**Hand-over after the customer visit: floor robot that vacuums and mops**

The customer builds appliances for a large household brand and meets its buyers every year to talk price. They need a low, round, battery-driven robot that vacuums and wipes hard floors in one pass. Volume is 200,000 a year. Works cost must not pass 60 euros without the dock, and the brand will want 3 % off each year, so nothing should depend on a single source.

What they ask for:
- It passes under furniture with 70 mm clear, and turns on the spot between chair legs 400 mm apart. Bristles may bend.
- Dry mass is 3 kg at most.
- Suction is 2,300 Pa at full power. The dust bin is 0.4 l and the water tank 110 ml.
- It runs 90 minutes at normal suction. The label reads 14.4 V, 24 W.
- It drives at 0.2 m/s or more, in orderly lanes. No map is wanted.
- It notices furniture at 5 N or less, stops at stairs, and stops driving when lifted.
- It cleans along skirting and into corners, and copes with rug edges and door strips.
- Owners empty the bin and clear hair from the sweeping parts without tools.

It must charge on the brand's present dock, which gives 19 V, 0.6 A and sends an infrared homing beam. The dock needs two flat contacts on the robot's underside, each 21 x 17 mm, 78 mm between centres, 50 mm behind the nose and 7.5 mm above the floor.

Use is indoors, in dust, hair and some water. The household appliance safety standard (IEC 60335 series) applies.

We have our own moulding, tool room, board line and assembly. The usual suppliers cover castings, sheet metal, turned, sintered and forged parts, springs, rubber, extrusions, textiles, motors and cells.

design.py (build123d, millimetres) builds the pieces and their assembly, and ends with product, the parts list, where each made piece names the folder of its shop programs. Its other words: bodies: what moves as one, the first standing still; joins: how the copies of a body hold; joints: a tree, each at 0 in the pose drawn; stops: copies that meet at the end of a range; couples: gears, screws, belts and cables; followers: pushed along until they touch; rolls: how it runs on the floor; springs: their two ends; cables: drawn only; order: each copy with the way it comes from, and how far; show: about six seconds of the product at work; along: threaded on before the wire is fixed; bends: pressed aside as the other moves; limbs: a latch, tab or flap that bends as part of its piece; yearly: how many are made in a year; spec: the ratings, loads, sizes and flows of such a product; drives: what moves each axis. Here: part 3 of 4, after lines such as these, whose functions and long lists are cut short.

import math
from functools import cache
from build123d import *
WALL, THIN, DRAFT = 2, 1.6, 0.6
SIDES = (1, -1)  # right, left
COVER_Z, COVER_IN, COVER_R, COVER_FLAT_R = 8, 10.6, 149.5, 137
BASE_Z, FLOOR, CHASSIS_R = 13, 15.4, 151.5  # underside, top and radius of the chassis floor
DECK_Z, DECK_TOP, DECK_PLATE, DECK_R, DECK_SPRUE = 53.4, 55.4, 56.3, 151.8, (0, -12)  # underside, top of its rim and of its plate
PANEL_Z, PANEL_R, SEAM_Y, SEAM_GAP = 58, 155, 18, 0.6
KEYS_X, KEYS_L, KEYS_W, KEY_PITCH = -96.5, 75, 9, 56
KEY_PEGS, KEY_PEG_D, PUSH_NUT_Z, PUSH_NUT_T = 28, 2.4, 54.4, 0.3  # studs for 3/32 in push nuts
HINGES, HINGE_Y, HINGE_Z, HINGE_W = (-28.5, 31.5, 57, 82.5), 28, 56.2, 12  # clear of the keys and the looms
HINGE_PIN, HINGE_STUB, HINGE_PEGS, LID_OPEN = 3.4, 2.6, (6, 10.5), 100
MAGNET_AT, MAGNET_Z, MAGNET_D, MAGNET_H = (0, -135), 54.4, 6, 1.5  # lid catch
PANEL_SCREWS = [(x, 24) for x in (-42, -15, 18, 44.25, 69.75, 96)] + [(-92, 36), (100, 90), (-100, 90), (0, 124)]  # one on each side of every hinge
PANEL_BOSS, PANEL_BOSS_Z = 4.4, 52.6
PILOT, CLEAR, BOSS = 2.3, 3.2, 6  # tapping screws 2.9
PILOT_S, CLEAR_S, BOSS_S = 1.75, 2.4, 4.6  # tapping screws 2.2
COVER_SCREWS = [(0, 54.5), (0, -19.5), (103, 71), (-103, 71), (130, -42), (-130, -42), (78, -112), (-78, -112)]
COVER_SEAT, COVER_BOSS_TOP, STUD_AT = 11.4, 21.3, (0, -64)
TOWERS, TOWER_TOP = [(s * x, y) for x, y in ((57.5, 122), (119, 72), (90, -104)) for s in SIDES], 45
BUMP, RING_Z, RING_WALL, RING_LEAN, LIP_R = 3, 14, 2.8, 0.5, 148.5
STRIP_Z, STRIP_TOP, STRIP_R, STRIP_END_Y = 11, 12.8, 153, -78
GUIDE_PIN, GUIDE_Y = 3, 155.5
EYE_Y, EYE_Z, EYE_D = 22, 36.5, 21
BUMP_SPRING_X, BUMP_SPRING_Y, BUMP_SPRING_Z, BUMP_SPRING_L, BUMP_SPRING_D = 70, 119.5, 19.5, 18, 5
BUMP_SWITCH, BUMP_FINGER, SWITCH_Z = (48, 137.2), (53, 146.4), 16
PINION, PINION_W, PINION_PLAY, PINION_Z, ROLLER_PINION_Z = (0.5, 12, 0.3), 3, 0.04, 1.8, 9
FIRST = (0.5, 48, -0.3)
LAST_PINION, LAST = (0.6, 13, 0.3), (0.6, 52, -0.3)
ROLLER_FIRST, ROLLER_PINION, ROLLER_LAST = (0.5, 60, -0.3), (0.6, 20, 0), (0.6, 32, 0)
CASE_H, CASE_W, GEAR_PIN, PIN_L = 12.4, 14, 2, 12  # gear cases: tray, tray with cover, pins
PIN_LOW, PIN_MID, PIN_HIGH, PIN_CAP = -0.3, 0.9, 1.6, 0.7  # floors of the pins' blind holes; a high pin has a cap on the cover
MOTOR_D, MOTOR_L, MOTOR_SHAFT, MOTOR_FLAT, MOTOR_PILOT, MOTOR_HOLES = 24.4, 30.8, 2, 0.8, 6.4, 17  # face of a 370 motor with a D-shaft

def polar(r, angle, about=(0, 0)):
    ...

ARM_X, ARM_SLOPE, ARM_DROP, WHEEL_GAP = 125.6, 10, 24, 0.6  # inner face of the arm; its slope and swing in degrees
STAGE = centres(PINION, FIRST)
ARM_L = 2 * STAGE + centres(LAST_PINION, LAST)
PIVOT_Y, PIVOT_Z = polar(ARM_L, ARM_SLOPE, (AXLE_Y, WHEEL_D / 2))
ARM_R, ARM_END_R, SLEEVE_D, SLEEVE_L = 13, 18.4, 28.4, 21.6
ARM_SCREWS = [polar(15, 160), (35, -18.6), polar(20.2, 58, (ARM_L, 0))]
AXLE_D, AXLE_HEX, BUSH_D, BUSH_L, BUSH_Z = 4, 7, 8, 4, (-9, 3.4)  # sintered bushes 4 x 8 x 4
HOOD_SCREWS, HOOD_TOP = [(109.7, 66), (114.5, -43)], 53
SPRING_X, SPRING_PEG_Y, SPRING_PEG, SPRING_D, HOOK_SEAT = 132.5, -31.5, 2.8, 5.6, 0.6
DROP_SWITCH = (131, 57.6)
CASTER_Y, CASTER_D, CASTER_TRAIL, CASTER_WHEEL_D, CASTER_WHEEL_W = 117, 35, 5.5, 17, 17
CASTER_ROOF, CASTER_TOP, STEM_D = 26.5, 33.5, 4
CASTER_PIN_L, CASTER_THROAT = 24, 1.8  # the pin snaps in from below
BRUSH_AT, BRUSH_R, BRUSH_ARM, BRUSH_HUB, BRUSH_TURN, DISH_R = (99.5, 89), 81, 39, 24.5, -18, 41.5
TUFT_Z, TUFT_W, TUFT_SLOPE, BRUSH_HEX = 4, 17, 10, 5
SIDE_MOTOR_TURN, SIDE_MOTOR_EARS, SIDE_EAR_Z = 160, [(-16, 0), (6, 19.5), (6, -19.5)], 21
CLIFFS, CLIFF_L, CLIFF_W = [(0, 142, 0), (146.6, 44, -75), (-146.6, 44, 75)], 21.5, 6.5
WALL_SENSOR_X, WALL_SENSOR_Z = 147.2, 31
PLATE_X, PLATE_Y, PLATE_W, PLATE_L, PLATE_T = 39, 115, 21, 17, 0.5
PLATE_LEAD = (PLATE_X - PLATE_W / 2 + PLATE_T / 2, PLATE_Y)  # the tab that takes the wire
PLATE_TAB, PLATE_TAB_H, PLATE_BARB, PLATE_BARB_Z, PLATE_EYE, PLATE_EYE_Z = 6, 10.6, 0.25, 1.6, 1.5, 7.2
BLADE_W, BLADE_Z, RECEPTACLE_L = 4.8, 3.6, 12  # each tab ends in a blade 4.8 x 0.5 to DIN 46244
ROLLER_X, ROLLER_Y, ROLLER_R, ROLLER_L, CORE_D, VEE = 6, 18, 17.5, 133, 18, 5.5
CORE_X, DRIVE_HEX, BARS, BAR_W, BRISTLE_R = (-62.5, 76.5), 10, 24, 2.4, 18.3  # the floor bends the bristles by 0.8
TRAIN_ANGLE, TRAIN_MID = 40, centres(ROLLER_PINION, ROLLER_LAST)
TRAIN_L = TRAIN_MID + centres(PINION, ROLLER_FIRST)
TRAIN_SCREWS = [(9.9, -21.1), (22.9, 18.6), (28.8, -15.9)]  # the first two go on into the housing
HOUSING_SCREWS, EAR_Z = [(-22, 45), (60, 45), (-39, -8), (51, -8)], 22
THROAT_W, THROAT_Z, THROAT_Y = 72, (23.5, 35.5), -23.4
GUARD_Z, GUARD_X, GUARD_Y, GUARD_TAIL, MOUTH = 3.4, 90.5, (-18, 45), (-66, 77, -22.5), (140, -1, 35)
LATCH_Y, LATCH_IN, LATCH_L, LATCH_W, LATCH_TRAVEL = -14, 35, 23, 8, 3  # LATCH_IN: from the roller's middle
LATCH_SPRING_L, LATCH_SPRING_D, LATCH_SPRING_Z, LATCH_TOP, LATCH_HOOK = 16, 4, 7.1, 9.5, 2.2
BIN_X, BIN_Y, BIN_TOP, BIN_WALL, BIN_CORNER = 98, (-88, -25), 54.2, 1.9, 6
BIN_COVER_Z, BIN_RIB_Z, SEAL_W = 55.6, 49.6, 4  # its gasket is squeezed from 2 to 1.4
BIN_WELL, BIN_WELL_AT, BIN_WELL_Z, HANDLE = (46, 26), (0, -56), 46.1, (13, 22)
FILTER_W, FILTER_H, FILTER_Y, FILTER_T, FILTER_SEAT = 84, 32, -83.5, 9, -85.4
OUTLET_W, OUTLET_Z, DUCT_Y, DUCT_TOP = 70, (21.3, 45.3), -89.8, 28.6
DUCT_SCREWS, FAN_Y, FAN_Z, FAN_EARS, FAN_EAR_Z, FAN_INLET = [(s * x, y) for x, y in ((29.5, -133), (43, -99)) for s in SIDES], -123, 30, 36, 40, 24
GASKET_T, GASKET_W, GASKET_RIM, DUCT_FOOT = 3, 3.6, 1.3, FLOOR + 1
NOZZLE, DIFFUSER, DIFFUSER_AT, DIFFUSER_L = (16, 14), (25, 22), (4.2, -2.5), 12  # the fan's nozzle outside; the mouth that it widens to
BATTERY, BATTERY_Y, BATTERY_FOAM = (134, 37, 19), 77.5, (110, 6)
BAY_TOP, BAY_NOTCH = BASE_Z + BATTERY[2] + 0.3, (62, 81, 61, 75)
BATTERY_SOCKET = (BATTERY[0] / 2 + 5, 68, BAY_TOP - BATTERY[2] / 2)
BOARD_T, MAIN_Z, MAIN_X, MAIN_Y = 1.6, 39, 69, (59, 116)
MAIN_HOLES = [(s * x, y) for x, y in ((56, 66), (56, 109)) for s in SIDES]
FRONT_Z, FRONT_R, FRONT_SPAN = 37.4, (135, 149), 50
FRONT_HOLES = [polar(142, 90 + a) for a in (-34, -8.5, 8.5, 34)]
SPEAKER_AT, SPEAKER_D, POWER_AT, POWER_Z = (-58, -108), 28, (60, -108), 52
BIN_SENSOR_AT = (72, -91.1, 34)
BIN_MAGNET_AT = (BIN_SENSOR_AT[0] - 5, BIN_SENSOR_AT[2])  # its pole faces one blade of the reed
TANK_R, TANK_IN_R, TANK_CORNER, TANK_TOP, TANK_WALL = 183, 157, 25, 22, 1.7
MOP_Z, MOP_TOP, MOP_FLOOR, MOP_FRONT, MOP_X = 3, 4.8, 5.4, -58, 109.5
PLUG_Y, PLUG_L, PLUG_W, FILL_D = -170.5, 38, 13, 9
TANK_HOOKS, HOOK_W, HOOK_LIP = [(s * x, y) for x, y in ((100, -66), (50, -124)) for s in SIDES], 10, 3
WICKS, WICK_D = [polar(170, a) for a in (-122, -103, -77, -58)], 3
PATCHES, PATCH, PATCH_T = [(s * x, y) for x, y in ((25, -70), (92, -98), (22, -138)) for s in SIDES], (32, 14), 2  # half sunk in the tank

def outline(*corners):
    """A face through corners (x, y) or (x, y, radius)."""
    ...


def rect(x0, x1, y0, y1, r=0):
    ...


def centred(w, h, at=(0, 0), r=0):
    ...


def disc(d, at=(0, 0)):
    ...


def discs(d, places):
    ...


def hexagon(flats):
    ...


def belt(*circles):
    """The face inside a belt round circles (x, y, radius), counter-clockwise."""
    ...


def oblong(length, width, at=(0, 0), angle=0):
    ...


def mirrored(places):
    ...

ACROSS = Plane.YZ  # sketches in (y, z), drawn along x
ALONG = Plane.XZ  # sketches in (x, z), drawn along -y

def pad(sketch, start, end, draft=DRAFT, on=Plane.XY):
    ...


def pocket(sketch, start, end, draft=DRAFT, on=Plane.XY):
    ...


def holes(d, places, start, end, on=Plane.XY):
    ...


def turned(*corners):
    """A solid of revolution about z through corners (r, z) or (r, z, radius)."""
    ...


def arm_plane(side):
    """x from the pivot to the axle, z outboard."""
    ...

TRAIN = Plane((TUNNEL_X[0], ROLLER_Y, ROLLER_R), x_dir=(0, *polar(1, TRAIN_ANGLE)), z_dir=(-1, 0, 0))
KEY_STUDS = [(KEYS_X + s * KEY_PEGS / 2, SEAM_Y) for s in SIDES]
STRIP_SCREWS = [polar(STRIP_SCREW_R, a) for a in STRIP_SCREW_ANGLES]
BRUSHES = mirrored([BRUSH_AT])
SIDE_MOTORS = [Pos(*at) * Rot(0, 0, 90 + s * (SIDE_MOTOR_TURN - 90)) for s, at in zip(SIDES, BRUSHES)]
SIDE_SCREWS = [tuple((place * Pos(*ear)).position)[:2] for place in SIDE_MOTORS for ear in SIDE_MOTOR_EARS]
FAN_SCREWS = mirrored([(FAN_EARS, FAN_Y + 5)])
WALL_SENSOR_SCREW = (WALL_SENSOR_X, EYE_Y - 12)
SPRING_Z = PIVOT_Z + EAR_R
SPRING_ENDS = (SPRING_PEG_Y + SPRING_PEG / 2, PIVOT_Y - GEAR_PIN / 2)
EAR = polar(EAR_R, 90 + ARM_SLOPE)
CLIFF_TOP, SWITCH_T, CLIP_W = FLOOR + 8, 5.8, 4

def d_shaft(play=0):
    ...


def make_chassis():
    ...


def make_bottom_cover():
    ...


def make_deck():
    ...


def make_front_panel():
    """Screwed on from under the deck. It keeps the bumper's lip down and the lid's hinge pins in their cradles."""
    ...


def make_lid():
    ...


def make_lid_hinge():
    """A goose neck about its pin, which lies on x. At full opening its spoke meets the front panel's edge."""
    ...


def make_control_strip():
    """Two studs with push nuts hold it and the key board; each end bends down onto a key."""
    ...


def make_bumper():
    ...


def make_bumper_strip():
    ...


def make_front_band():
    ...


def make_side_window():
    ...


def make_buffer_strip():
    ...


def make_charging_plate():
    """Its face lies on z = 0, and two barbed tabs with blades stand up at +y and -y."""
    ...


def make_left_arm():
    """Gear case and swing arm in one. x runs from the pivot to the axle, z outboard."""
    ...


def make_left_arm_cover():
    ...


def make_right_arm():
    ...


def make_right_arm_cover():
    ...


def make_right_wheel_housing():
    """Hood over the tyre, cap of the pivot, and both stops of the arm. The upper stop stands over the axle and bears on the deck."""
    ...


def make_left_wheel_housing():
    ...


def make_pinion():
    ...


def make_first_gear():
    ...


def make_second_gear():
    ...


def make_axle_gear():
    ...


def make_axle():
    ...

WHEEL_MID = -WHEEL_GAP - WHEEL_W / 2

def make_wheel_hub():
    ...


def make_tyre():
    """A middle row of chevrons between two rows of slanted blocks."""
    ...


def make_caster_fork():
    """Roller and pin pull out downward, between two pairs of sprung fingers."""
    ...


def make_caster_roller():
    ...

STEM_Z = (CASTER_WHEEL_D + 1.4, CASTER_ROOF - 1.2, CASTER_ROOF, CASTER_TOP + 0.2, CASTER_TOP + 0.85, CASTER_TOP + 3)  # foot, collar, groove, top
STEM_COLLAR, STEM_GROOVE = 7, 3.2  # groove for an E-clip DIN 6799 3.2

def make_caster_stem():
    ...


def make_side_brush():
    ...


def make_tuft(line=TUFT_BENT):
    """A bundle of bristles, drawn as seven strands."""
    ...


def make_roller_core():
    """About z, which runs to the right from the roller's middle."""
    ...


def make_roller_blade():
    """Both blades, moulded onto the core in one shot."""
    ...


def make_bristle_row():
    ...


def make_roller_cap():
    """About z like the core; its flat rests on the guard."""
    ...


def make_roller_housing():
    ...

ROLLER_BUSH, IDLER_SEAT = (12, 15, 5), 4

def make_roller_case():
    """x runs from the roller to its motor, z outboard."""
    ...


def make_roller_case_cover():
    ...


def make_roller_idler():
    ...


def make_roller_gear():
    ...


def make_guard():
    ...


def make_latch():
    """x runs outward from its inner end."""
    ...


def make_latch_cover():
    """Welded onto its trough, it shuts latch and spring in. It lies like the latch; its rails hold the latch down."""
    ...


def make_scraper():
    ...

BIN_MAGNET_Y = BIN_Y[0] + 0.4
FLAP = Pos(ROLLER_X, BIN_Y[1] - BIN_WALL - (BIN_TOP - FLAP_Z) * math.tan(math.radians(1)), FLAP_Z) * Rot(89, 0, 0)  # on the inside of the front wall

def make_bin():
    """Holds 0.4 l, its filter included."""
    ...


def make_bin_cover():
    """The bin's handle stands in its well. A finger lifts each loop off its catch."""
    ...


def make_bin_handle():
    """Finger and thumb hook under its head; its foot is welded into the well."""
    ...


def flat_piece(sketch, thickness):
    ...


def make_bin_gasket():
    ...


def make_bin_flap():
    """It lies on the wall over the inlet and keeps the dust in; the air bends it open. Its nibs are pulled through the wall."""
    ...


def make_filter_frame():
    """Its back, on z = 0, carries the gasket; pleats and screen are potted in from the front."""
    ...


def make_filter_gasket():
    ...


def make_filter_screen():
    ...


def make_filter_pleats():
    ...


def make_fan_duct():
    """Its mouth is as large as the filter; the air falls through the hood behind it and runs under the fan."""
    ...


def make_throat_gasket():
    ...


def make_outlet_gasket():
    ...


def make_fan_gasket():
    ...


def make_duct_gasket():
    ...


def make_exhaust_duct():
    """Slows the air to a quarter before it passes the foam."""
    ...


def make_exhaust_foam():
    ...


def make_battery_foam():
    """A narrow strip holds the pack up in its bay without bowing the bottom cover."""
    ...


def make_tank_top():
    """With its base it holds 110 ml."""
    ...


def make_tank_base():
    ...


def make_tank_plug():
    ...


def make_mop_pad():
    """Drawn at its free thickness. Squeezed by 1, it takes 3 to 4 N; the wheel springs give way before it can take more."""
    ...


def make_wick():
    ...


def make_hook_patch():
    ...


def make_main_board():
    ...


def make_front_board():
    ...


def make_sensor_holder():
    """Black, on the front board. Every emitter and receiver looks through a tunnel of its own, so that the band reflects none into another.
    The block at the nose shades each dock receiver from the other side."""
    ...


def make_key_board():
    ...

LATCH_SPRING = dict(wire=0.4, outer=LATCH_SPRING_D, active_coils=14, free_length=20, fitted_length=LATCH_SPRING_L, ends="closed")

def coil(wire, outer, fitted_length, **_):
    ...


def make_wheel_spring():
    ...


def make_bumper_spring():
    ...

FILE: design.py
def make_latch_spring():
    return coil(**LATCH_SPRING)


# ================================================================ bought units
def make_motor(encoder=False):
    """Its face lies on z = 0, its shaft points to +z."""
    with BuildPart() as motor:
        pad(disc(MOTOR_D), 0, -MOTOR_L, 0)
        fillet(motor.edges().group_by(Axis.Z)[-1], 0.8)
        pad(disc(MOTOR_PILOT), 0, 1.5, 0)
        pad([centred(2, 0.5, (0, s * 9)) for s in SIDES], -MOTOR_L, -MOTOR_L - 3.5, 0)
        if encoder:
            pad(disc(23) - disc(5), -MOTOR_L - 1, -MOTOR_L - 2.2, 0)
            pad(centred(3.4, 9, (-9, 0)), -MOTOR_L - 2.2, -MOTOR_L - 5.6, 0)  # socket
        holes(MOTOR_SHAFT + 0.08, [(0, 0)], -MOTOR_L, 1.5)
        holes(2.5, [(0, s * MOTOR_HOLES / 2) for s in SIDES], 0, -3.5)
    return motor.part


def make_motor_shaft(shoulder, encoder=False):
    """The pinion sits on the flat, against its shoulder."""
    with BuildPart() as shaft:
        pad(disc(MOTOR_SHAFT), shoulder, -MOTOR_L - 3 * encoder, 0)
        pad(d_shaft(), shoulder, shoulder + PINION_W + 0.2, 0)
        if encoder:
            pad(disc(13), -MOTOR_L - 3, -MOTOR_L - 5.4, 0)  # magnet disc
    return shaft.part

def make_side_motor():
    """A flat motor on its gearbox; the output lies on z."""
    with BuildPart() as motor:
        pad(belt((0, 0, 12), (12, 0, 16.5)), FLOOR, SIDE_EAR_Z + 4, 0)
        pad([belt((x, y, 3), (x * 0.7, y * 0.7, 3)) for x, y in SIDE_MOTOR_EARS], SIDE_EAR_Z, SIDE_EAR_Z + THIN, 0)
        pad(disc(32, (12, 0)), SIDE_EAR_Z + 4, SIDE_EAR_Z + 15, 0)
        pad(disc(6, (12, 0)), SIDE_EAR_Z + 15, SIDE_EAR_Z + 16, 0)
        pad([centred(2, 0.5, (12 + s * 8, 0)) for s in SIDES], SIDE_EAR_Z + 15, SIDE_EAR_Z + 17.5, 0)
        pad(disc(15.6), FLOOR, BASE_Z - 0.6, 0)
        holes(CLEAR_S, SIDE_MOTOR_EARS, SIDE_EAR_Z, SIDE_EAR_Z + THIN)
        holes(7.1, [(0, 0)], 0, 22)
    return motor.part


def make_side_shaft():
    with BuildPart() as shaft:
        pad(disc(7), 11.7, 21.9, 0)
        pad(hexagon(BRUSH_HEX), 8.6, 11.7, 0)
        holes(2.5, [(0, 0)], 8.6, 16)
    return shaft.part


FAN_NOZZLE = (-32, -21, 7)  # middle of its mouth


def make_fan():
    """Volute with its brushless motor on top; the inlet lies on z = 0."""
    scroll = lambda m: belt((0, 0.5, 26 + m), (-1, -1.5, 27.5 + m)) + rect(FAN_NOZZLE[0] + 2 * min(m, 0), 0, FAN_NOZZLE[1] - 8 - m, FAN_NOZZLE[1] + 8 + m)
    ears = [(x, y - FAN_Y) for x, y in FAN_SCREWS]
    with BuildPart() as fan:
        pad(scroll(0), 0, 14, 0)
        pad([belt((x, y, 4), (x * 0.6, y * 0.6, 5)) for x, y in ears], FAN_EAR_Z - FAN_Z, FAN_EAR_Z - FAN_Z + WALL, 0)
        pocket(scroll(-1.5), 1.5, 12.5, 0)
        pad(disc(36), 14, 19.5, 0)
        pad(centred(26, 26, r=3), 19.5, 21, 0)  # driver board
        holes(FAN_INLET, [(0, 0)], 0, 2)
        holes(3.1, [(0, 0)], 12, 19)
        holes(CLEAR, ears, 0, 14)
    return fan.part


def make_fan_impeller():
    blade = Face(Wire([Edge.make_three_point_arc(polar(11, 0), polar(17, 24), polar(23, 40)), Edge.make_line(polar(23, 40), polar(23, 43)),
                       Edge.make_three_point_arc(polar(23, 43), polar(17, 28), polar(11, 6)), Edge.make_line(polar(11, 6), polar(11, 0))]))
    with BuildPart() as impeller:
        pad(disc(46.4), 10.6, 11.8, 0)
        pad([Rot(0, 0, 40 * k) * blade for k in range(9)], 3.2, 10.6, 0)
        pad(disc(46.4) - disc(FAN_INLET), 2.2, 3.2, 0)
        pad(disc(3), 8, 18.9, 0)
    return impeller.part


def make_battery():
    """Four 18650 cells, two by two, in a sleeve with their protection board."""
    with BuildPart() as battery:
        pad(centred(*BATTERY[1:], (0, BATTERY[2] / 2), 8.5), -BATTERY[0] / 2, BATTERY[0] / 2, 0, ACROSS)
        pad(centred(12, 8.5, (BATTERY_SOCKET[1] - BATTERY_Y, BATTERY[2] / 2)), BATTERY[0] / 2, BATTERY_SOCKET[0], 0, ACROSS)  # JST VH socket
    return battery.part


def make_cliff_sensor():
    with BuildPart() as sensor:
        pad(oblong(CLIFF_L - 0.2, CLIFF_W - 0.2), STRIP_Z + 0.2, FLOOR + 1, 0)
        pad(oblong(CLIFF_L + 2, CLIFF_W + 1, (0, 0.5)), FLOOR + 1, CLIFF_TOP, 0)
        pocket(centred(1, 10), STRIP_Z, STRIP_Z + 1, 0)  # between emitter and receiver
    return sensor.part


def make_receptacle():
    """Its slot grips the blade, which stands on z = 0 and lies along y."""
    with BuildPart() as receptacle:
        pad(rect(-0.9, 2.1, -3.3, 3.3, 0.6), 0, RECEPTACLE_L, 0)
        pocket(centred(PLATE_T - 0.03, BLADE_W + 0.1), 0, PLATE_TAB_H - BLADE_Z + 0.5, 0)
    return receptacle.part


def make_wall_sensor():
    with BuildPart() as sensor:
        pad(rect(-3, 5, -7.5, 7.5, 1), 0, 11, 0)
        pad(oblong(14, 5.6, (0, -8), 90), 0, THIN, 0)
        holes(CLEAR_S, [(0, -12)], 0, THIN)
        pad(discs(4.5, [(s * 3.5, EYE_Z - WALL_SENSOR_Z) for s in SIDES]), 5, 7, 0, ACROSS)
    return sensor.part


def make_bin_sensor():
    with BuildPart() as sensor:
        pad(centred(16, 4, (0, -1.3), 0.5), -3, 3, 0)
    return sensor.part


LEVER_PIVOT, LEVER_SWING = (-5.4, 5.3), 10.5


def make_switch_case():
    """Subminiature microswitch 13 x 6; the origin lies between its holes, the lever at +y."""
    with BuildPart() as case:
        pad([rect(-6.4, 6.4, -1.5, 5, 0.4)], 0, SWITCH_T, 0)
        pad([centred(0.5, 3.5, (x, -3.25)) for x in (-5.08, 0, 5.08)], 2.3, 3.5, 0)
        holes(2, mirrored([(3.25, 0)]), 0, SWITCH_T)
        holes(1.3, [LEVER_PIVOT], 1.2, 4.6)
    return case.part


def make_switch_lever():
    with BuildPart() as lever:
        pad([disc(1.2, LEVER_PIVOT), Pos(*LEVER_PIVOT) * Rot(0, 0, 12.5) * rect(0, 10.8, -0.15, 0.15)], 1.3, 4.5, 0)
    return lever.part


def make_main_switch():
    with BuildPart() as switch:
        pad(centred(21, 15), 0, 2, 0)
        pad(centred(19, 12.7), 0, -11, 0)
        pad([centred(0.8, 4.8, (s * 3.5, 0)) for s in SIDES], -11, -17, 0)
        pad(outline((-8.3, 2), (8.3, 2), (8.3, 5), (0, 3.4), (-8.3, 3)), -5, 5, 0, ALONG)
    return switch.part


def make_speaker():
    with BuildPart() as speaker:
        add(turned((SPEAKER_D / 2 - 2, 0), (SPEAKER_D / 2, 0), (SPEAKER_D / 2, 1.1), (11.4, 3.1), (6.75, 3.1), (6.75, 5), (0, 5), (0, 1), (5, 2)))
    return speaker.part


def make_sleeve(bore, outside, length):
    """A bush or a bearing's ring."""
    with BuildPart() as sleeve:
        pad(disc(outside) - disc(bore), 0, length, 0)
        chamfer(sleeve.edges().filter_by(GeomType.CIRCLE), 0.2)
    return sleeve.part


def make_pin(d, length):
    with BuildPart() as pin:
        pad(disc(d), 0, length, 0)
        chamfer(pin.edges().filter_by(GeomType.CIRCLE), 0.2)
    return pin.part


def make_clip():
    return flat_piece(disc(7) - disc(STEM_GROOVE) - outline((0, -1.3), (4, -2.2), (4, 2.2), (0, 1.3)), 0.6)


def make_push_nut():
    """Its four teeth bite into the stud; they are drawn flat"""
    return flat_piece(disc(6.4) - disc(KEY_PEG_D - 0.08) - centred(4.4, 0.6) - centred(0.6, 4.4), PUSH_NUT_T)


@cache
def make_screw(d, length, head, height, point):
    """Pan head with a cross recess; it bears on z = 0."""
    with BuildPart() as screw:
        add(turned((0, -length), (d * 0.1 if point > 1 else d * 0.38, -length), (d / 2, point - length), (d / 2, 0), (head / 2, 0), (head / 2, height * 0.5), (head * 0.3, height), (0, height)))
        pocket([centred(head * 0.5, head * 0.12), centred(head * 0.12, head * 0.5)], height, height * 0.35, 0)
    return screw.part


# ================================================================ assembly
def down(x, y, z):
    """A screw that points up, driven from below."""
    return Pos(x, y, z) * Rot(180, 0, 0)


def switch_place(side, at, forward):
    """A microswitch on its pegs: the lever faces forward or back, its tip outboard."""
    z_dir = side * forward
    return Plane((side * at[0], at[1], SWITCH_Z + SWITCH_T * (z_dir < 0)), x_dir=(side, 0, 0), z_dir=(0, 0, z_dir)).location


def point(place, *at):
    return [round(v, 3) for v in (place * Pos(*at)).position]


def heading(place, *way):
    return [round(b - a, 4) for a, b in zip(place.position, (place * Pos(*way)).position)]


ARMS = [arm_plane(s).location for s in SIDES]
GEAR_CASE = TRAIN.location
ROLLER = Plane((ROLLER_X, ROLLER_Y, ROLLER_R), x_dir=(0, 0, -1), z_dir=(1, 0, 0)).location
ROLLER_TURNED = ROLLER * Rot(0, 0, TRAIN_ANGLE - 30)  # its hexagon on that of the gear
SWITCHES = [switch_place(s, BUMP_SWITCH, 1) for s in SIDES] + [switch_place(s, DROP_SWITCH, -1) for s in SIDES]
BRUSH_PLACES = [Pos(*at) * Rot(0, 0, 90 + s * (BRUSH_TURN - 90)) for s, at in zip(SIDES, BRUSHES)]
LATCHES = [Pos(ROLLER_X + s * LATCH_IN, LATCH_Y) * Rot(0, 0, 90 - 90 * s) for s in SIDES]
FILTER = Plane((0, FILTER_Y, FLOOR + BIN_WALL + FILTER_H / 2), x_dir=(1, 0, 0), z_dir=(0, 1, 0)).location
CASTER_AXLE = Pos(0, CASTER_Y + CASTER_TRAIL, CASTER_WHEEL_D / 2) * Rot(0, 90, 0)
FAN = Pos(0, FAN_Y, FAN_Z)
RECEPTACLES = [Pos(s * PLATE_LEAD[0], PLATE_LEAD[1], COVER_Z - PLATE_T + BLADE_Z) * Rot(0, 0, 90 - 90 * s) for s in SIDES]
EXHAUST = FAN * Plane(FAN_NOZZLE, x_dir=(0, 1, 0), z_dir=(-1, 0, 0)).location

if __name__ == "__main__":
    hinge, plate, pinion, first_gear, second_gear, axle_gear = make_lid_hinge(), make_charging_plate(), make_pinion(), make_first_gear(), make_second_gear(), make_axle_gear()
    axle, hub, tyre, brush, tuft, bristles, latch = make_axle(), make_wheel_hub(), make_tyre(), make_side_brush(), make_tuft(), make_bristle_row(), make_latch()
    wheel_motor, wheel_rotor, side_motor, side_shaft = make_motor(True), make_motor_shaft(PINION_Z, True), make_side_motor(), make_side_shaft()
    wheel_spring, bumper_spring, latch_spring, wick, patch = make_wheel_spring(), make_bumper_spring(), make_latch_spring(), make_wick(), make_hook_patch()
    switch, lever, cliff, bush, pin, magnet = make_switch_case(), make_switch_lever(), make_cliff_sensor(), make_sleeve(AXLE_D, BUSH_D, BUSH_L), make_pin(GEAR_PIN, PIN_L), make_pin(MAGNET_D, MAGNET_H)
    screw, push_nut, latch_cover, receptacle = make_screw(2.9, 9.5, 5.5, 2.4, 2.3), make_push_nut(), make_latch_cover(), make_receptacle()
    small_screw, case_screw, long_screw = (make_screw(2.2, length, 4.2, 1.8, 1.8) for length in (6.5, 9.5, 19))
    motor_screw, brush_screw = (make_screw(2.5, length, 5, 2.1, 0.3) for length in (4, 6))
    assembly = Compound(children=[
        make_chassis(),  # Chassis-1
        make_bottom_cover(),  # Bottom cover-1
        make_deck(),  # Deck-1
        make_front_panel(),  # Front panel-1
        make_lid(),  # Lid-1
        *[Pos(x, HINGE_Y, HINGE_Z) * hinge for x in HINGES],  # Lid hinge
        Pos(KEYS_X, SEAM_Y) * make_control_strip(),  # Control strip-1
        *[Pos(*at, PUSH_NUT_Z - PUSH_NUT_T) * push_nut for at in KEY_STUDS],  # Push nut
        make_bumper(),  # Bumper-1
        make_bumper_strip(),  # Bumper strip-1
        make_front_band(),  # Front band-1
        make_side_window(),  # Side window-1
        make_buffer_strip(),  # Buffer strip-1
        *[Pos(s * BUMP_SPRING_X, BUMP_SPRING_Y, BUMP_SPRING_Z) * Rot(-90, 0, 0) * bumper_spring for s in SIDES],  # Bumper spring
        *[Pos(s * PLATE_X, PLATE_Y, COVER_Z - PLATE_T) * Rot(0, 0, 90) * plate for s in SIDES],  # Charging plate
        *[place * receptacle for place in RECEPTACLES],  # Receptacle
        ARMS[0] * make_right_arm(),  # Right arm-1
        ARMS[1] * make_left_arm(),  # Left arm-1
        ARMS[0] * make_right_arm_cover(),  # Right arm cover-1
        ARMS[1] * make_left_arm_cover(),  # Left arm cover-1
        make_right_wheel_housing(),  # Right wheel housing-1
        make_left_wheel_housing(),  # Left wheel housing-1
        *[arm * wheel_motor for arm in ARMS],  # Wheel motor
        *[arm * wheel_rotor for arm in ARMS],  # Wheel rotor
        *[arm * Pos(0, 0, PINION_Z) * pinion for arm in ARMS],  # Pinion
        GEAR_CASE * Pos(TRAIN_L, 0, ROLLER_PINION_Z) * pinion,  # Pinion-3
        *[arm * Pos(STAGE, 0) * first_gear for arm in ARMS],  # First gear
        *[arm * Pos(2 * STAGE, 0) * second_gear for arm in ARMS],  # Second gear
        *[arm * Pos(ARM_L, 0) * axle_gear for arm in ARMS],  # Axle gear
        *[arm * Pos(ARM_L, 0) * axle for arm in ARMS],  # Axle
        *[arm * Pos(ARM_L, 0, z) * bush for arm in ARMS for z in BUSH_Z],  # Axle bush
        *[arm * Pos(k * STAGE, 0, z) * pin for arm in ARMS for k, z in ((1, PIN_LOW), (2, PIN_HIGH))],  # Gear pin
        GEAR_CASE * Pos(TRAIN_MID, 0, PIN_HIGH) * pin,  # Gear pin-5
        *[arm * Pos(EAR[0], -s * EAR[1], PIN_MID) * pin for s, arm in zip(SIDES, ARMS)],  # Spring pin
        *[arm * Pos(ARM_L, 0) * hub for arm in ARMS],  # Wheel hub
        *[arm * Pos(ARM_L, 0, WHEEL_MID) * tyre for arm in ARMS],  # Tyre
        *[Pos(s * SPRING_X, SPRING_ENDS[0], SPRING_Z) * Rot(-90, 0, 0) * wheel_spring for s in SIDES],  # Wheel spring
        Pos(0, CASTER_Y) * make_caster_fork(),  # Caster fork-1
        Pos(0, CASTER_Y) * make_caster_stem(),  # Caster stem-1
        Pos(0, CASTER_Y, STEM_Z[3]) * make_clip(),  # Caster clip-1
        CASTER_AXLE * make_caster_roller(),  # Caster roller-1
        CASTER_AXLE * Pos(0, 0, -CASTER_PIN_L / 2) * make_pin(GEAR_PIN, CASTER_PIN_L),  # Caster pin-1
        *[place * side_motor for place in SIDE_MOTORS],  # Side gearmotor
        *[place * side_shaft for place in BRUSH_PLACES],  # Side shaft
        *[place * brush for place in BRUSH_PLACES],  # Side brush
        *[place * Rot(0, 0, 120 * k) * tuft for place in BRUSH_PLACES for k in range(3)],  # Tuft
        make_roller_housing(),  # Roller housing-1
        GEAR_CASE * make_roller_case(),  # Roller gear case-1
        GEAR_CASE * make_roller_case_cover(),  # Roller gear cover-1
        GEAR_CASE * Pos(TRAIN_L, 0) * make_motor(),  # Roller motor-1
        GEAR_CASE * Pos(TRAIN_L, 0) * make_motor_shaft(ROLLER_PINION_Z),  # Roller rotor-1
        GEAR_CASE * Pos(TRAIN_MID, 0) * make_roller_idler(),  # Roller first gear-1
        GEAR_CASE * make_roller_gear(),  # Roller gear-1
        GEAR_CASE * Pos(0, 0, -2) * make_sleeve(*ROLLER_BUSH),  # Roller bush-1
        ROLLER_TURNED * make_roller_core(),  # Roller core-1
        ROLLER_TURNED * make_roller_blade(),  # Roller blade-1
        *[ROLLER_TURNED * Rot(0, 0, a) * bristles for a in (90, 270)],  # Bristle row
        ROLLER * Pos(0, 0, CORE_X[1] - ROLLER_X - 5) * make_sleeve(7.2, 11, 5),  # Bearing outer ring-1
        ROLLER * Pos(0, 0, CORE_X[1] - ROLLER_X - 5) * make_sleeve(5, 6.9, 5),  # Bearing inner ring-1
        ROLLER * make_roller_cap(),  # Roller cap-1
        make_guard(),  # Guard-1
        *[place * latch for place in LATCHES],  # Latch
        *[place * Pos(0, 0, LATCH_SPRING_Z) * Rot(0, -90, 0) * latch_spring for place in LATCHES],  # Latch spring
        *[place * latch_cover for place in LATCHES],  # Latch cover
        Pos(ROLLER_X, MOUTH[1] - 2.6) * make_scraper(),  # Scraper-1
        make_bin(),  # Bin-1
        make_bin_cover(),  # Bin cover-1
        Pos(*BIN_WELL_AT, BIN_WELL_Z) * make_bin_handle(),  # Bin handle-1
        Pos(0, 0, BIN_COVER_Z - 2) * make_bin_gasket(),  # Bin gasket-1
        FLAP * make_bin_flap(),  # Bin flap-1
        FILTER * make_filter_frame(),  # Filter frame-1
        FILTER * Pos(0, 0, 1.2) * make_filter_pleats(),  # Filter pleats-1
        FILTER * Pos(0, 0, 8.4) * make_filter_screen(),  # Filter screen-1
        FILTER * Pos(0, 0, -GASKET_T) * make_filter_gasket(),  # Filter gasket-1
        make_fan_duct(),  # Fan duct-1
        Pos(0, 0, FLOOR) * make_duct_gasket(),  # Duct gasket-1
        FAN * make_fan(),  # Fan-1
        FAN * make_fan_impeller(),  # Fan impeller-1
        Pos(0, THROAT_Y) * Rot(90, 0, 0) * make_throat_gasket(),  # Throat gasket-1
        Pos(0, DUCT_Y + GASKET_T) * Rot(90, 0, 0) * make_outlet_gasket(),  # Outlet gasket-1
        Pos(0, FAN_Y, DUCT_TOP) * make_fan_gasket(),  # Fan gasket-1
        EXHAUST * make_exhaust_duct(),  # Exhaust duct-1
        EXHAUST * Pos(0, 0, DIFFUSER_L) * make_exhaust_foam(),  # Exhaust foam-1
        make_tank_top(),  # Tank top-1
        make_tank_base(),  # Tank base-1
        Pos(0, PLUG_Y, TANK_TOP) * make_tank_plug(),  # Tank plug-1
        *[Pos(*at, MOP_Z) * wick for at in WICKS],  # Wick
        *[Pos(*at, MOP_Z - PATCH_T / 2) * patch for at in PATCHES],  # Hook patch
        make_mop_pad(),  # Mop pad-1
        Pos(0, BATTERY_Y, BAY_TOP - BATTERY[2]) * make_battery(),  # Battery-1
        Pos(0, BATTERY_Y - 1, COVER_IN) * make_battery_foam(),  # Battery foam-1
        Pos(0, 0, MAIN_Z) * make_main_board(),  # Main board-1
        Pos(0, 0, FRONT_Z) * make_front_board(),  # Front board-1
        Pos(0, 0, FRONT_Z + BOARD_T) * make_sensor_holder(),  # Sensor holder-1
        Pos(KEYS_X, SEAM_Y, DECK_TOP) * make_key_board(),  # Key board-1
        *[Pos(x, y) * Rot(0, 0, a) * cliff for x, y, a in CLIFFS],  # Cliff sensor
        Pos(WALL_SENSOR_X, EYE_Y, WALL_SENSOR_Z) * make_wall_sensor(),  # Wall sensor-1
        Pos(*BIN_SENSOR_AT) * make_bin_sensor(),  # Bin sensor-1
        *[place * switch for place in SWITCHES],  # Microswitch
        *[place * lever for place in SWITCHES],  # Microswitch lever
        Pos(*POWER_AT, POWER_Z) * make_main_switch(),  # Main switch-1
        Pos(*SPEAKER_AT, FLOOR) * make_speaker(),  # Speaker-1
        Pos(*MAGNET_AT, MAGNET_Z) * magnet,  # Magnet-1
        Pos(*MAGNET_AT, PANEL_Z - MAGNET_H) * magnet,  # Magnet-2
        Pos(BIN_MAGNET_AT[0], BIN_MAGNET_Y, BIN_MAGNET_AT[1]) * Rot(-90, 0, 0) * magnet,  # Magnet-3
        *[down(*at, TOWER_TOP - WALL) * screw for at in TOWERS],  # Deck screw
        *[down(*at, COVER_SEAT) * screw for at in COVER_SCREWS],  # Cover screw
        *[Pos(*at, PIVOT_Z + WALL) * screw for at in mirrored(HOOD_SCREWS)],  # Wheel housing screw
        *[Pos(*at, EAR_Z + WALL) * screw for at in HOUSING_SCREWS + DUCT_SCREWS],  # Ear screw
        *[Pos(*at, FAN_EAR_Z + WALL) * screw for at in FAN_SCREWS],  # Fan screw
        *[Pos(*at, MAIN_Z + BOARD_T) * small_screw for at in MAIN_HOLES],  # Board screw
        *[down(*at, PANEL_BOSS_Z - THIN) * small_screw for at in PANEL_SCREWS],  # Panel screw
        *[Pos(*at, FRONT_Z + BOARD_T + THIN) * case_screw for at in FRONT_HOLES],  # Holder screw
        Pos(*WALL_SENSOR_SCREW, WALL_SENSOR_Z + THIN) * small_screw,  # Sensor screw-1
        *[Pos(*at, SIDE_EAR_Z + THIN) * small_screw for at in SIDE_SCREWS],  # Gearmotor screw
        *[down(*at, STRIP_Z + 0.6) * small_screw for at in STRIP_SCREWS],  # Strip screw
        *[arm * Pos(x, -s * y, CASE_W) * case_screw for s, arm in zip(SIDES, ARMS) for x, y in ARM_SCREWS],  # Case screw
        GEAR_CASE * Pos(*TRAIN_SCREWS[2], CASE_W) * case_screw,  # Case screw-7
        *[GEAR_CASE * Pos(*at, CASE_W) * long_screw for at in TRAIN_SCREWS[:2]],  # Long screw
        *[place * Pos(0, s * MOTOR_HOLES / 2, THIN) * motor_screw for place in (*ARMS, GEAR_CASE * Pos(TRAIN_L, 0)) for s in SIDES],  # Motor screw
        *[down(*at, 6.8) * brush_screw for at in BRUSHES],  # Brush screw
    ])


# ================================================================ product
def made(material, finish, *names, **more):
    return {name: {"folder": name.lower().replace(" ", "_"), "material": material, "finish": finish, **more} for name in names}


def bought(what, material, finish, grams, **more):
    return {"bought": what, "material": material, "finish": finish, "grams": grams, **more}


def standard(what, *names, finish="zinc steel"):
    return {name: {"bought": what, "finish": finish} for name in names}


def copies(name, *numbers):
    return [f"{name}-{n}" for n in numbers]


def run(name, first, last):
    return copies(name, *range(first, last + 1))


def put(names, way, travel, **more):
    return {"put": [names] if isinstance(names, str) else names, "from": list(way), "travel": travel, **more}


def hinge_joint(name, on, at, axis, moves=None, **more):
    return {"name": name, "type": "hinge", "on": on, "moves": moves or name, "at": list(at), "axis": list(axis), **more}


WHITE, GREY, BLACK, BLUE = "#f4f4f4 plastic", "#b4b5c0 plastic", "#1c1c1e plastic", "#0d4f78 plastic"
UP, DOWN, RIGHT, LEFT, AHEAD, BEHIND = (0, 0, 1), (0, 0, -1), (1, 0, 0), (-1, 0, 0), (0, 1, 0), (0, -1, 0)
WHEEL_MOTOR = "brushed DC motor 370, 14.4 V 6400 rpm, 2.5 mN m, 1 A stalled, with D-shaft and Hall encoder"
ROLLER_MOTOR = "brushed DC motor 370, 14.4 V 9600 rpm, 5.5 mN m, 2.4 A stalled, with D-shaft, lead and plug"
SIDE_MOTOR = "flat DC gear motor 14.4 V 150 rpm, 40:1, 0.03 N m, 0.5 A stalled, with lead and plug"
BLOWER = "brushless fan motor in its volute, 14.4 V 24 W, 24500 rpm, 2300 Pa, with driver and speed output"
MICROSWITCH = "lever microswitch 12.8 x 6.5 x 5.8, 3 A, with lead and plug"
MOTOR_THREADS = [{"male": False, "d": 2.5, "pitch": 0.45, "from": [0, s * MOTOR_HOLES / 2, 0], "to": [0, s * MOTOR_HOLES / 2, -3.5]} for s in SIDES]

pieces = {
    **made("PC-ABS V0", GREY, "Chassis"),  # with deck and bottom cover it encloses the cells and the main board
    **made("PC-ABS V0", WHITE, "Deck"),
    **made("PC-ABS V0", GREY, "Bottom cover"),
    **made("PC-ABS", WHITE, "Front panel", "Lid", "Lid hinge"),
    **made("ABS", WHITE, "Bumper", "Bumper strip"),
    **made("ABS", GREY, "Guard", "Latch cover", "Bin handle", "Right arm", "Left arm", "Right arm cover", "Left arm cover", "Roller core"),
    **made("ABS", BLACK, "Right wheel housing", "Left wheel housing", "Roller housing", "Roller gear case", "Roller gear cover", "Filter frame", "Fan duct", "Exhaust duct", "Sensor holder"),
    **made("ABS", "clear", "Bin", "Bin cover"),
    **made("PC", BLUE, "Tank top", "Tank base"),  # tinted and see-through
    **made("PC", "#d8d8da plastic", "Control strip"),
    **made("PC", "#0c0c0e plastic", "Front band", "Side window"),
    **made("PP", GREY, "Side brush"),
    **made("acetal (POM)", "white plastic", "First gear", "Axle gear", "Roller first gear", "Roller gear"),
    **made("acetal (POM)", GREY, "Caster fork", "Latch", "Roller cap"),
    **made("PA6", "#e8e2cf plastic", "Second gear"),
    **made("acetal (POM)", BLACK, "Wheel hub"),
    **made("PA6", BLACK, "Caster roller"),
    **made("rubber NR", "black rubber", "Tyre"),
    **made("rubber EPDM", "#a9aab6 rubber", "Buffer strip"),
    **made("TPE", "#a9aab6 rubber", "Roller blade"),
    **made("silicone", "#c4c4c6 rubber", "Tank plug", "Bin flap"),
    **made("silicone", "black rubber", "Scraper"),
    **made("foam", "black foam", "Throat gasket", "Bin gasket", "Filter gasket", "Outlet gasket", "Duct gasket", "Fan gasket"),
    **made("foam", "black foam", "Battery foam"),  # soft open-cell polyurethane, 7 kPa at 25 %
    **made("foam", "black foam", "Exhaust foam"),  # open-cell, 20 pores an inch
    **made("felt", "white felt", "Wick"),
    **made("fabric", "#6fb4dc fabric", "Mop pad"),  # microfibre on a foam core, its edge overlocked after cutting
    **made("brass C360", "brass", "Pinion"),
    **made("cold-heading steel C10C", "nickel", "Axle", "Caster stem"),
    **made("brass C260", "nickel", "Charging plate"),
    **made("stainless steel 304", "stainless steel", "Wheel spring", "Bumper spring", "Latch spring"),
    **made("FR4", "green", "Main board", "Front board", "Key board"),
    "Wheel motor": bought(WHEEL_MOTOR, "steel", "zinc steel", 54, threads=MOTOR_THREADS),
    "Wheel rotor": bought(WHEEL_MOTOR, "steel", "steel", 3),
    "Roller motor": bought(ROLLER_MOTOR, "steel", "zinc steel", 56, threads=MOTOR_THREADS),
    "Roller rotor": bought(ROLLER_MOTOR, "steel", "steel", 1.2),
    "Side gearmotor": bought(SIDE_MOTOR, "steel", "zinc steel", 58),
    "Side shaft": bought(SIDE_MOTOR, "steel", "steel", 3, threads=[{"male": False, "d": 2.5, "pitch": 0.45, "from": [0, 0, 8.6], "to": [0, 0, 16]}]),
    "Fan": bought(BLOWER, "PBT-GF30", WHITE, 95),
    "Fan impeller": bought(BLOWER, "PBT-GF30", BLACK, 15),
    "Battery": bought("lithium-ion pack 4S1P 18650, 14.4 V 3.2 Ah, with protection board, thermistor and socket", "steel", "#e2b714 plastic", 208),
    "Cliff sensor": bought("infrared cliff sensor module 5 V 20 mA", "PC", "#3a3a3c plastic", 3),
    "Wall sensor": bought("infrared wall sensor module 5 V 20 mA", "PC", BLACK, 3),
    "Bin sensor": bought("reed switch in a case, 0.5 A, with lead and plug", "ABS", BLACK, 1),
    "Microswitch": bought(MICROSWITCH, "pbt", "black plastic", 0.5),
    "Microswitch lever": bought(MICROSWITCH, "stainless steel 301", "stainless steel", 0.1),
    "Main switch": {"bought": "SWITCH rocker", "finish": "black plastic"},
    "Speaker": bought("film speaker 28 mm, 8 ohm, 0.5 W, with lead and plug", "zinc steel", "zinc steel", 5.5),
    "Tuft": bought("tuft of nylon bristles 0.15", "nylon bristle", "#e6e6e2 plastic", 0.4, flexible=True),
    "Bristle row": bought("tufts of nylon bristles 0.15 with their wire staples", "nylon bristle", BLACK, 2),
    "Hook patch": bought("hook-and-loop tape 32 x 14, its hook half self-adhesive, its loop half to sew on", "fabric", "white fabric", 0.3),
    "Filter pleats": bought("pleated EPA E11 filter paper", "filter paper", "white", 3),
    "Filter screen": bought("nylon filter mesh 0.2", "nylon mesh", "grey", 0.3),
    "Axle bush": bought("sintered bronze bush 4 x 8 x 4", "sintered bronze SINT-A50, oil-soaked", "bronze", 1),
    "Roller bush": bought("sintered bronze bush 12 x 15 x 5", "sintered bronze SINT-A50, oil-soaked", "bronze", 2),
    "Push nut": bought("push-on clip for 3/32 in studs, 6.4 across", "spring steel", "blackened steel", 0.06),
    "Receptacle": bought("insulated push-on terminal clip for a 4.8 x 0.5 blade, crimped to its lead", "brass", "nickel", 0.5),
    **standard("BEARING 685", "Bearing outer ring", "Bearing inner ring", finish="steel"),
    **standard("ISO2338 2x12", "Gear pin", "Spring pin", finish="steel"),
    **standard("ISO2338 2x24", "Caster pin", finish="steel"),
    **standard("DIN6799 3.2", "Caster clip"),
    **standard("MAGNET 6x1.5", "Magnet", finish="nickel"),

    **standard("TAPPING 2.9x9.5", "Deck screw", "Wheel housing screw", "Fan screw", "Ear screw"),
    **standard("TAPPING 2.9x9.5", "Cover screw", finish="blackened steel"),
    **standard("TAPPING 2.2x6.5", "Board screw", "Panel screw", "Sensor screw", "Gearmotor screw", "Strip screw"),
    **standard("TAPPING 2.2x9.5", "Case screw", "Holder screw"),
    **standard("TAPPING 2.2x19", "Long screw"),
    **standard("ISO7045 M2.5x4", "Motor screw"),  # these and the brush screws have a locking patch
    **standard("ISO7045 M2.5x6", "Brush screw", finish="blackened steel"),
}

bodies = {
    "frame": ["Chassis-1"],  # with bin, guard, tank and pad, which come off by hand
    "bumper": ["Bumper-1", "Bumper strip-1", "Front band-1", "Side window-1", "Buffer strip-1", *run("Strip screw", 1, 8)],
    "lid": ["Lid-1", *run("Lid hinge", 1, 4), "Magnet-2"],
    "caster swivel": ["Caster fork-1", "Caster stem-1", "Caster clip-1", "Caster pin-1"],
    "caster roller": ["Caster roller-1"],
    "roller": ["Roller core-1", "Roller blade-1", *run("Bristle row", 1, 2), "Roller gear-1", "Bearing outer ring-1"],
    "roller first gear": ["Roller first gear-1"],
    "roller rotor": ["Roller rotor-1", "Pinion-3"],
    "fan": ["Fan impeller-1"],
}
joints = [
    {"name": "bumper", "type": "slide", "on": "frame", "moves": "bumper", "at": [0, GUIDE_Y, STRIP_TOP], "axis": BEHIND, "range": [0, BUMP]},  # a blow from the side also swings it a little about its pin
    hinge_joint("lid", "frame", (0, HINGE_Y, HINGE_Z), LEFT, range=[0, LID_OPEN]),  # two magnets hold it shut, its weight holds it open
    hinge_joint("caster swivel", "frame", (0, CASTER_Y, CASTER_ROOF), UP),
    hinge_joint("caster roller", "caster swivel", point(CASTER_AXLE), LEFT),
    hinge_joint("roller", "frame", point(ROLLER), LEFT),  # sweeps back onto the scraper, and its V gathers toward the throat
    hinge_joint("roller first gear", "frame", point(GEAR_CASE, TRAIN_MID, 0, 7), LEFT),
    hinge_joint("roller rotor", "frame", point(GEAR_CASE, TRAIN_L, 0, 0), LEFT),
    hinge_joint("fan", "frame", point(FAN, 0, 0, 15), DOWN),
]
stops = [
    {"joint": "bumper", "at": 0, "between": ["Bumper strip-1", "Chassis-1"]},
    {"joint": "bumper", "at": BUMP, "between": ["Bumper-1", "Chassis-1"]},
    {"joint": "lid", "at": 0, "between": ["Lid-1", "Deck-1"]},
    *[{"joint": "lid", "at": LID_OPEN, "between": [name, "Front panel-1"]} for name in run("Lid hinge", 1, 4)],
]
couples = [
    {"follows": "roller first gear", "drive": "roller", "ratio": -ROLLER_LAST[1] / ROLLER_PINION[1], "between": ["Roller first gear-1", "Roller gear-1"]},
    {"follows": "roller rotor", "drive": "roller first gear", "ratio": -ROLLER_FIRST[1] / PINION[1], "between": ["Pinion-3", "Roller first gear-1"]},
]
drives = [
    {"joint": "roller", "by": ["Roller motor-1", "Roller rotor-1"], "rated": 0.035, "peak": 0.15, "speed": 7200},
    {"joint": "fan", "by": ["Fan-1", "Fan impeller-1"], "rated": 0.007, "peak": 0.01, "speed": 147000},
]
joins = [
    *[[name, "Control strip-1", "clamp"] for name in run("Push nut", 1, 2)],
    ["Main switch-1", "Deck-1", "snap"],  # by its own sprung legs, which aren't drawn
    ["Magnet-1", "Deck-1", "glue"], ["Magnet-2", "Lid-1", "glue"], ["Magnet-3", "Bin-1", "glue"],
    *[[name, "Lid-1", "weld"] for name in run("Lid hinge", 1, 4)],
    *[[name, "Bumper-1", "glue"] for name in ("Front band-1", "Side window-1", "Buffer strip-1")],
    ["Caster stem-1", "Caster fork-1", "press"], ["Caster pin-1", "Caster fork-1", "snap"], ["Caster clip-1", "Caster stem-1", "snap"],
    ["Gear pin-5", "Roller gear case-1", "press"], ["Roller bush-1", "Roller gear case-1", "press"],
    ["Bearing outer ring-1", "Roller core-1", "press"], ["Bearing inner ring-1", "Roller cap-1", "press"],
    ["Roller blade-1", "Roller core-1", "overmould"], *[[name, "Roller core-1", "press"] for name in run("Bristle row", 1, 2)],
    *[[name, "Guard-1", "weld"] for name in run("Latch cover", 1, 2)], ["Bin handle-1", "Bin cover-1", "weld"],
    ["Scraper-1", "Guard-1", "press"],
    ["Bin cover-1", "Bin-1", "snap"], ["Bin flap-1", "Bin-1", "snap"], ["Bin-1", "Chassis-1", "rests"],
    ["Filter screen-1", "Filter frame-1", "glue"], ["Filter pleats-1", "Filter frame-1", "glue"],  # one cartridge, changed as a whole
    ["Throat gasket-1", "Roller housing-1", "glue"], ["Bin gasket-1", "Bin cover-1", "glue"], ["Filter gasket-1", "Filter frame-1", "glue"],
    ["Outlet gasket-1", "Fan duct-1", "glue"], ["Duct gasket-1", "Chassis-1", "glue"], ["Fan gasket-1", "Fan duct-1", "glue"],
    ["Exhaust duct-1", "Fan-1", "glue"], ["Exhaust foam-1", "Exhaust duct-1", "glue"], ["Battery foam-1", "Bottom cover-1", "glue"],
    ["Tank top-1", "Tank base-1", "weld"], ["Tank base-1", "Bottom cover-1", "snap"], ["Tank plug-1", "Tank top-1", "press"],
    *[[name, "Tank base-1", "press"] for name in run("Wick", 1, 4)],
    *[join for name in run("Hook patch", 1, 6) for join in ([name, "Tank base-1", "glue"], ["Mop pad-1", name, "sew"])],
    *[[name, "Chassis-1", "snap"] for name in run("Cliff sensor", 1, 3) + run("Microswitch", 1, 4)],
    ["Speaker-1", "Chassis-1", "glue"], ["Bin sensor-1", "Chassis-1", "glue"],
]
springs, followers, modules = [], [], []

for n, (s, side, arm) in enumerate(zip(SIDES, ("right", "left"), ARMS), 1):
    case, cover, hood = (f"{side.title()} {name}-1" for name in ("arm", "arm cover", "wheel housing"))
    bushes, pins, motor_screws = (run(name, 2 * n - 1, 2 * n) for name in ("Axle bush", "Gear pin", "Motor screw"))
    case_screws, tufts, out = run("Case screw", 3 * n - 2, 3 * n), run("Tuft", 3 * n - 2, 3 * n), (s, 0, 0)
    pins, inward = [*pins, f"Spring pin-{n}"], (-s, 0, 0)
    bodies |= {
        f"{side} suspension": [case, cover, f"Wheel motor-{n}", *bushes, *pins, *motor_screws, *case_screws],
        f"{side} wheel": [f"{name}-{n}" for name in ("Axle", "Axle gear", "Wheel hub", "Tyre")],
        f"{side} second gear": [f"Second gear-{n}"],
        f"{side} first gear": [f"First gear-{n}"],
        f"{side} rotor": [f"Wheel rotor-{n}", f"Pinion-{n}"],
        f"{side} brush": [f"Side shaft-{n}", f"Side brush-{n}", f"Brush screw-{n}", *tufts],
        f"{side} latch": [f"Latch-{n}"],
        f"{side} bumper switch": [f"Microswitch lever-{n}"],
        f"{side} drop switch": [f"Microswitch lever-{n + 2}"],
    }
    joints += [
        hinge_joint(f"{side} suspension", "frame", point(arm, 0, 0, -SLEEVE_L / 2), RIGHT, range=[0, ARM_DROP], lifted=True),
        *[hinge_joint(f"{side} {name}", f"{side} suspension", point(arm, x, 0, z), LEFT)
          for name, x, z in (("wheel", ARM_L, 0), ("second gear", 2 * STAGE, 7), ("first gear", STAGE, 4), ("rotor", 0, 0))],
        hinge_joint(f"{side} brush", "frame", (*BRUSHES[n - 1], FLOOR), (0, 0, s)),
        {"name": f"{side} latch", "type": "slide", "on": "frame", "moves": f"{side} latch", "at": point(LATCHES[n - 1], LATCH_L / 2, 0, 6.5), "axis": inward, "range": [0, LATCH_TRAVEL]},
        *[hinge_joint(f"{side} {name} switch", "frame", point(place, *LEVER_PIVOT, SWITCH_T / 2), heading(place, 0, 0, -1), range=[0, LEVER_SWING])
          for name, place in (("bumper", SWITCHES[n - 1]), ("drop", SWITCHES[n + 1]))],
    ]
    stops += [{"joint": f"{side} suspension", "at": at, "between": [case, hood]} for at in (0, ARM_DROP)]
    stops += [{"joint": f"{side} latch", "at": at, "between": [f"Latch-{n}", "Guard-1"]} for at in (0, LATCH_TRAVEL)]
    couples += [
        {"follows": f"{side} second gear", "drive": f"{side} wheel", "ratio": -LAST[1] / LAST_PINION[1], "between": [f"Second gear-{n}", f"Axle gear-{n}"]},
        {"follows": f"{side} first gear", "drive": f"{side} second gear", "ratio": -FIRST[1] / PINION[1], "between": [f"First gear-{n}", f"Second gear-{n}"]},
        {"follows": f"{side} rotor", "drive": f"{side} first gear", "ratio": -FIRST[1] / PINION[1], "between": [f"Pinion-{n}", f"First gear-{n}"]},
    ]
    drives += [
        {"joint": f"{side} wheel", "by": [f"Wheel motor-{n}", f"Wheel rotor-{n}"], "rated": 0.12, "peak": 0.5, "speed": 600},
        {"joint": f"{side} brush", "by": [f"Side gearmotor-{n}", f"Side shaft-{n}"], "rated": 0.03, "peak": 0.1, "speed": 900},
    ]
    followers += [
        {"joint": f"{side} bumper switch", "between": [f"Microswitch lever-{n}", "Bumper-1"], "toward": -1},
        {"joint": f"{side} drop switch", "between": [f"Microswitch lever-{n + 2}", case], "toward": -1},
    ]
    springs += [
        {"copy": f"Wheel spring-{n}", "from": ["frame", [s * SPRING_X, SPRING_ENDS[0], SPRING_Z]], "to": [f"{side} suspension", [s * SPRING_X, SPRING_ENDS[1], SPRING_Z]]},
        {"copy": f"Bumper spring-{n}", "from": ["frame", [s * BUMP_SPRING_X, BUMP_SPRING_Y, BUMP_SPRING_Z]], "to": ["bumper", [s * BUMP_SPRING_X, BUMP_SPRING_Y + BUMP_SPRING_L, BUMP_SPRING_Z]]},
        {"copy": f"Latch spring-{n}", "from": [f"{side} latch", point(LATCHES[n - 1], 0, 0, LATCH_SPRING_Z)], "to": ["frame", point(LATCHES[n - 1], -LATCH_SPRING_L, 0, LATCH_SPRING_Z)]},
    ]
    joins += [
        *[[name, case, "press"] for name in bushes + pins],
        [f"Wheel hub-{n}", f"Axle-{n}", "press"], [f"Tyre-{n}", f"Wheel hub-{n}", "press"],
        *[[f"Side brush-{n}", name, "overmould"] for name in tufts],
        [f"Charging plate-{n}", "Chassis-1", "press"],  # four barbs bite 0.2 into the ends of the slots
        [f"Receptacle-{n}", f"Charging plate-{n}", "clamp"],
    ]
    modules += [
        {"group": f"{side} motor", "steps": [{"put": [f"Wheel motor-{n}", f"Wheel rotor-{n}"]}]},
        {"group": f"{side} wheel", "steps": [{"put": [f"Wheel hub-{n}"]}, put(f"Tyre-{n}", out, 20)]},
        {"group": f"{side} drive", "steps": [
            {"put": [case]}, put(bushes[0], inward, 10), put([bushes[1], *pins], out, 20), put(f"@{side} motor", inward, 35), put(motor_screws, out, 20),
            put(f"Pinion-{n}", out, 15), put(f"First gear-{n}", out, 15), put(f"Second gear-{n}", out, 15), put(f"Axle gear-{n}", out, 10), put(f"Axle-{n}", out, 35),
            put(cover, out, 10), put(case_screws, out, 15), put(f"@{side} wheel", inward, 20)]},
        {"group": f"{side} brush", "steps": [{"put": tufts}, put(f"Side brush-{n}", UP, 15)]},
    ]

body_steps = [
    {"put": ["Chassis-1"]},
    put(run("Cliff sensor", 1, 3) + ["Speaker-1", "Wall sensor-1"], UP, 45), put("Sensor screw-1", UP, 25), put("Bin sensor-1", BEHIND, 10),
    *[put([f"Microswitch-{n}", f"Microswitch lever-{n}"], UP, 40) for n in range(1, 5)],
    put(run("Bumper spring", 1, 2), UP, 40),  # each is squeezed onto its peg and let go behind the lips
    put(run("Charging plate", 1, 2), DOWN, 15), put(run("Receptacle", 1, 2), UP, 35),
    put("@caster", DOWN, 30), put("Caster clip-1", LEFT, 10),
    put("@roller unit", UP, 50), put("Duct gasket-1", UP, 45), put("@duct", UP, 45), put(run("Ear screw", 1, 8), UP, 35), put("@fan", UP, 30), put(run("Fan screw", 1, 2), UP, 20),
    *[put([f"Side gearmotor-{n}", f"Side shaft-{n}"], UP, 50) for n in (1, 2)], put(run("Gearmotor screw", 1, 6), UP, 35),
    put("@right drive", UP, 60), put("@left drive", UP, 60), put(["Right wheel housing-1", "Left wheel housing-1"], UP, 25), put(run("Wheel housing screw", 1, 4), UP, 30),
    put(run("Wheel spring", 1, 2), UP, 15),
    put(["Main board-1", "Front board-1"], UP, 20), put("Sensor holder-1", UP, 20), put(run("Board screw", 1, 4) + run("Holder screw", 1, 4), UP, 20),
    put("@bin", UP, 50), put("@top", UP, 55), put(run("Deck screw", 1, 6), DOWN, 45),
    put("Bumper strip-1", DOWN, 20), put(run("Strip screw", 1, 8), DOWN, 15),
    {"put": ["@roller"], "path": [[4.8, 0, 0], [0, 0, -40]]},
]
order = [
    *modules,
    {"group": "caster roller", "steps": [{"put": ["Caster roller-1"]}, put("Caster pin-1", RIGHT, 25)]},
    {"group": "caster", "steps": [{"put": ["Caster fork-1"]}, put("Caster stem-1", UP, 10), put("@caster roller", DOWN, 20)]},
    {"group": "roller drive", "steps": [
        {"put": ["Roller gear case-1"]}, put(["Roller bush-1", "Gear pin-5"], LEFT, 20), put(["Roller motor-1", "Roller rotor-1"], RIGHT, 20), put(run("Motor screw", 5, 6), LEFT, 20),
        put("Pinion-3", LEFT, 10), put("Roller gear-1", LEFT, 25), put("Roller first gear-1", LEFT, 15), put("Roller gear cover-1", LEFT, 10), put("Case screw-7", LEFT, 15)]},
    {"group": "roller unit", "steps": [{"put": ["Roller housing-1"]}, put("@roller drive", LEFT, 40), put(run("Long screw", 1, 2), LEFT, 25), put("Throat gasket-1", BEHIND, 10)]},
    {"group": "roller", "steps": [
        {"put": ["Roller core-1"]},
        *[put(name, heading(ROLLER_TURNED, *polar(1, a), 0), 15) for name, a in (("Roller blade-1", 0), ("Bristle row-1", 90), ("Bristle row-2", 270))],
        put(["Bearing outer ring-1", "Bearing inner ring-1"], RIGHT, 10), put("Roller cap-1", RIGHT, 10)]},
    {"group": "guard", "steps": [
        {"put": ["Guard-1"]}, put("Scraper-1", DOWN, 10),
        put(run("Latch", 1, 2), UP, 15), put(run("Latch spring", 1, 2), UP, 10), put(run("Latch cover", 1, 2), UP, 10)]},
    {"group": "duct", "steps": [{"put": ["Fan duct-1"]}, put("Outlet gasket-1", AHEAD, 10), put("Fan gasket-1", UP, 10)]},
    {"group": "fan", "steps": [{"put": ["Fan-1", "Fan impeller-1"]}, put("Exhaust duct-1", LEFT, 10), put("Exhaust foam-1", LEFT, 10)]},
    {"group": "deck", "steps": [{"put": ["Deck-1"]}, put(["Main switch-1", "Magnet-1", "Key board-1"], UP, 25), put("Control strip-1", UP, 10), put(run("Push nut", 1, 2), DOWN, 10)]},
    {"group": "bumper", "steps": [{"put": ["Bumper-1"]}, put(["Front band-1", "Buffer strip-1"], AHEAD, 110), put("Side window-1", RIGHT, 10)]},
    {"group": "lid", "steps": [{"put": ["Lid-1"]}, put([*run("Lid hinge", 1, 4), "Magnet-2"], DOWN, 10)]},
    {"group": "top", "steps": [
        {"put": ["@deck"]}, put("@bumper", UP, 50), put("@lid", UP, 25), put("Front panel-1", UP, 10), put(run("Panel screw", 1, len(PANEL_SCREWS)), DOWN, 15)]},
    {"group": "cover", "steps": [{"put": ["Bottom cover-1"]}, put("Battery foam-1", UP, 10)]},
    {"group": "filter", "steps": [{"put": ["Filter frame-1"]}, put("Filter pleats-1", AHEAD, 12), put("Filter screen-1", AHEAD, 12), put("Filter gasket-1", BEHIND, 10)]},
    {"group": "bin cover", "steps": [{"put": ["Bin cover-1"]}, put("Bin handle-1", UP, 15), put("Bin gasket-1", DOWN, 15)]},
    {"group": "bin", "steps": [{"put": ["Bin-1"]}, put(["Magnet-3", "Bin flap-1"], BEHIND, 10), put("@filter", UP, 45), put("@bin cover", UP, 40)]},
    {"group": "tank", "steps": [
        {"put": ["Tank base-1"]}, put("Tank top-1", UP, 10), put(run("Wick", 1, 4) + run("Hook patch", 1, 6), DOWN, 10), put("Tank plug-1", UP, 10), put("Mop pad-1", DOWN, 10)]},
    {"group": "body", "steps": body_steps},
    {"put": ["@guard"]},  # in service it swings down by 11 degrees about its tabs, and draws out backward
    put("@body", UP, 30, aside={f"Latch-{n}": [-s * LATCH_TRAVEL, 0, 0] for n, s in enumerate(SIDES, 1)}),
    put("Battery-1", DOWN, 35), put("@cover", DOWN, 20), put(run("Cover screw", 1, 8), DOWN, 20),
    put(["@right brush"], DOWN, 15), put(["@left brush"], DOWN, 15), put(run("Brush screw", 1, 2), DOWN, 15),
    {"put": ["@tank"], "path": [[0, -HOOK_LIP - 0.3, 0], [0, 0, -25]]},
]
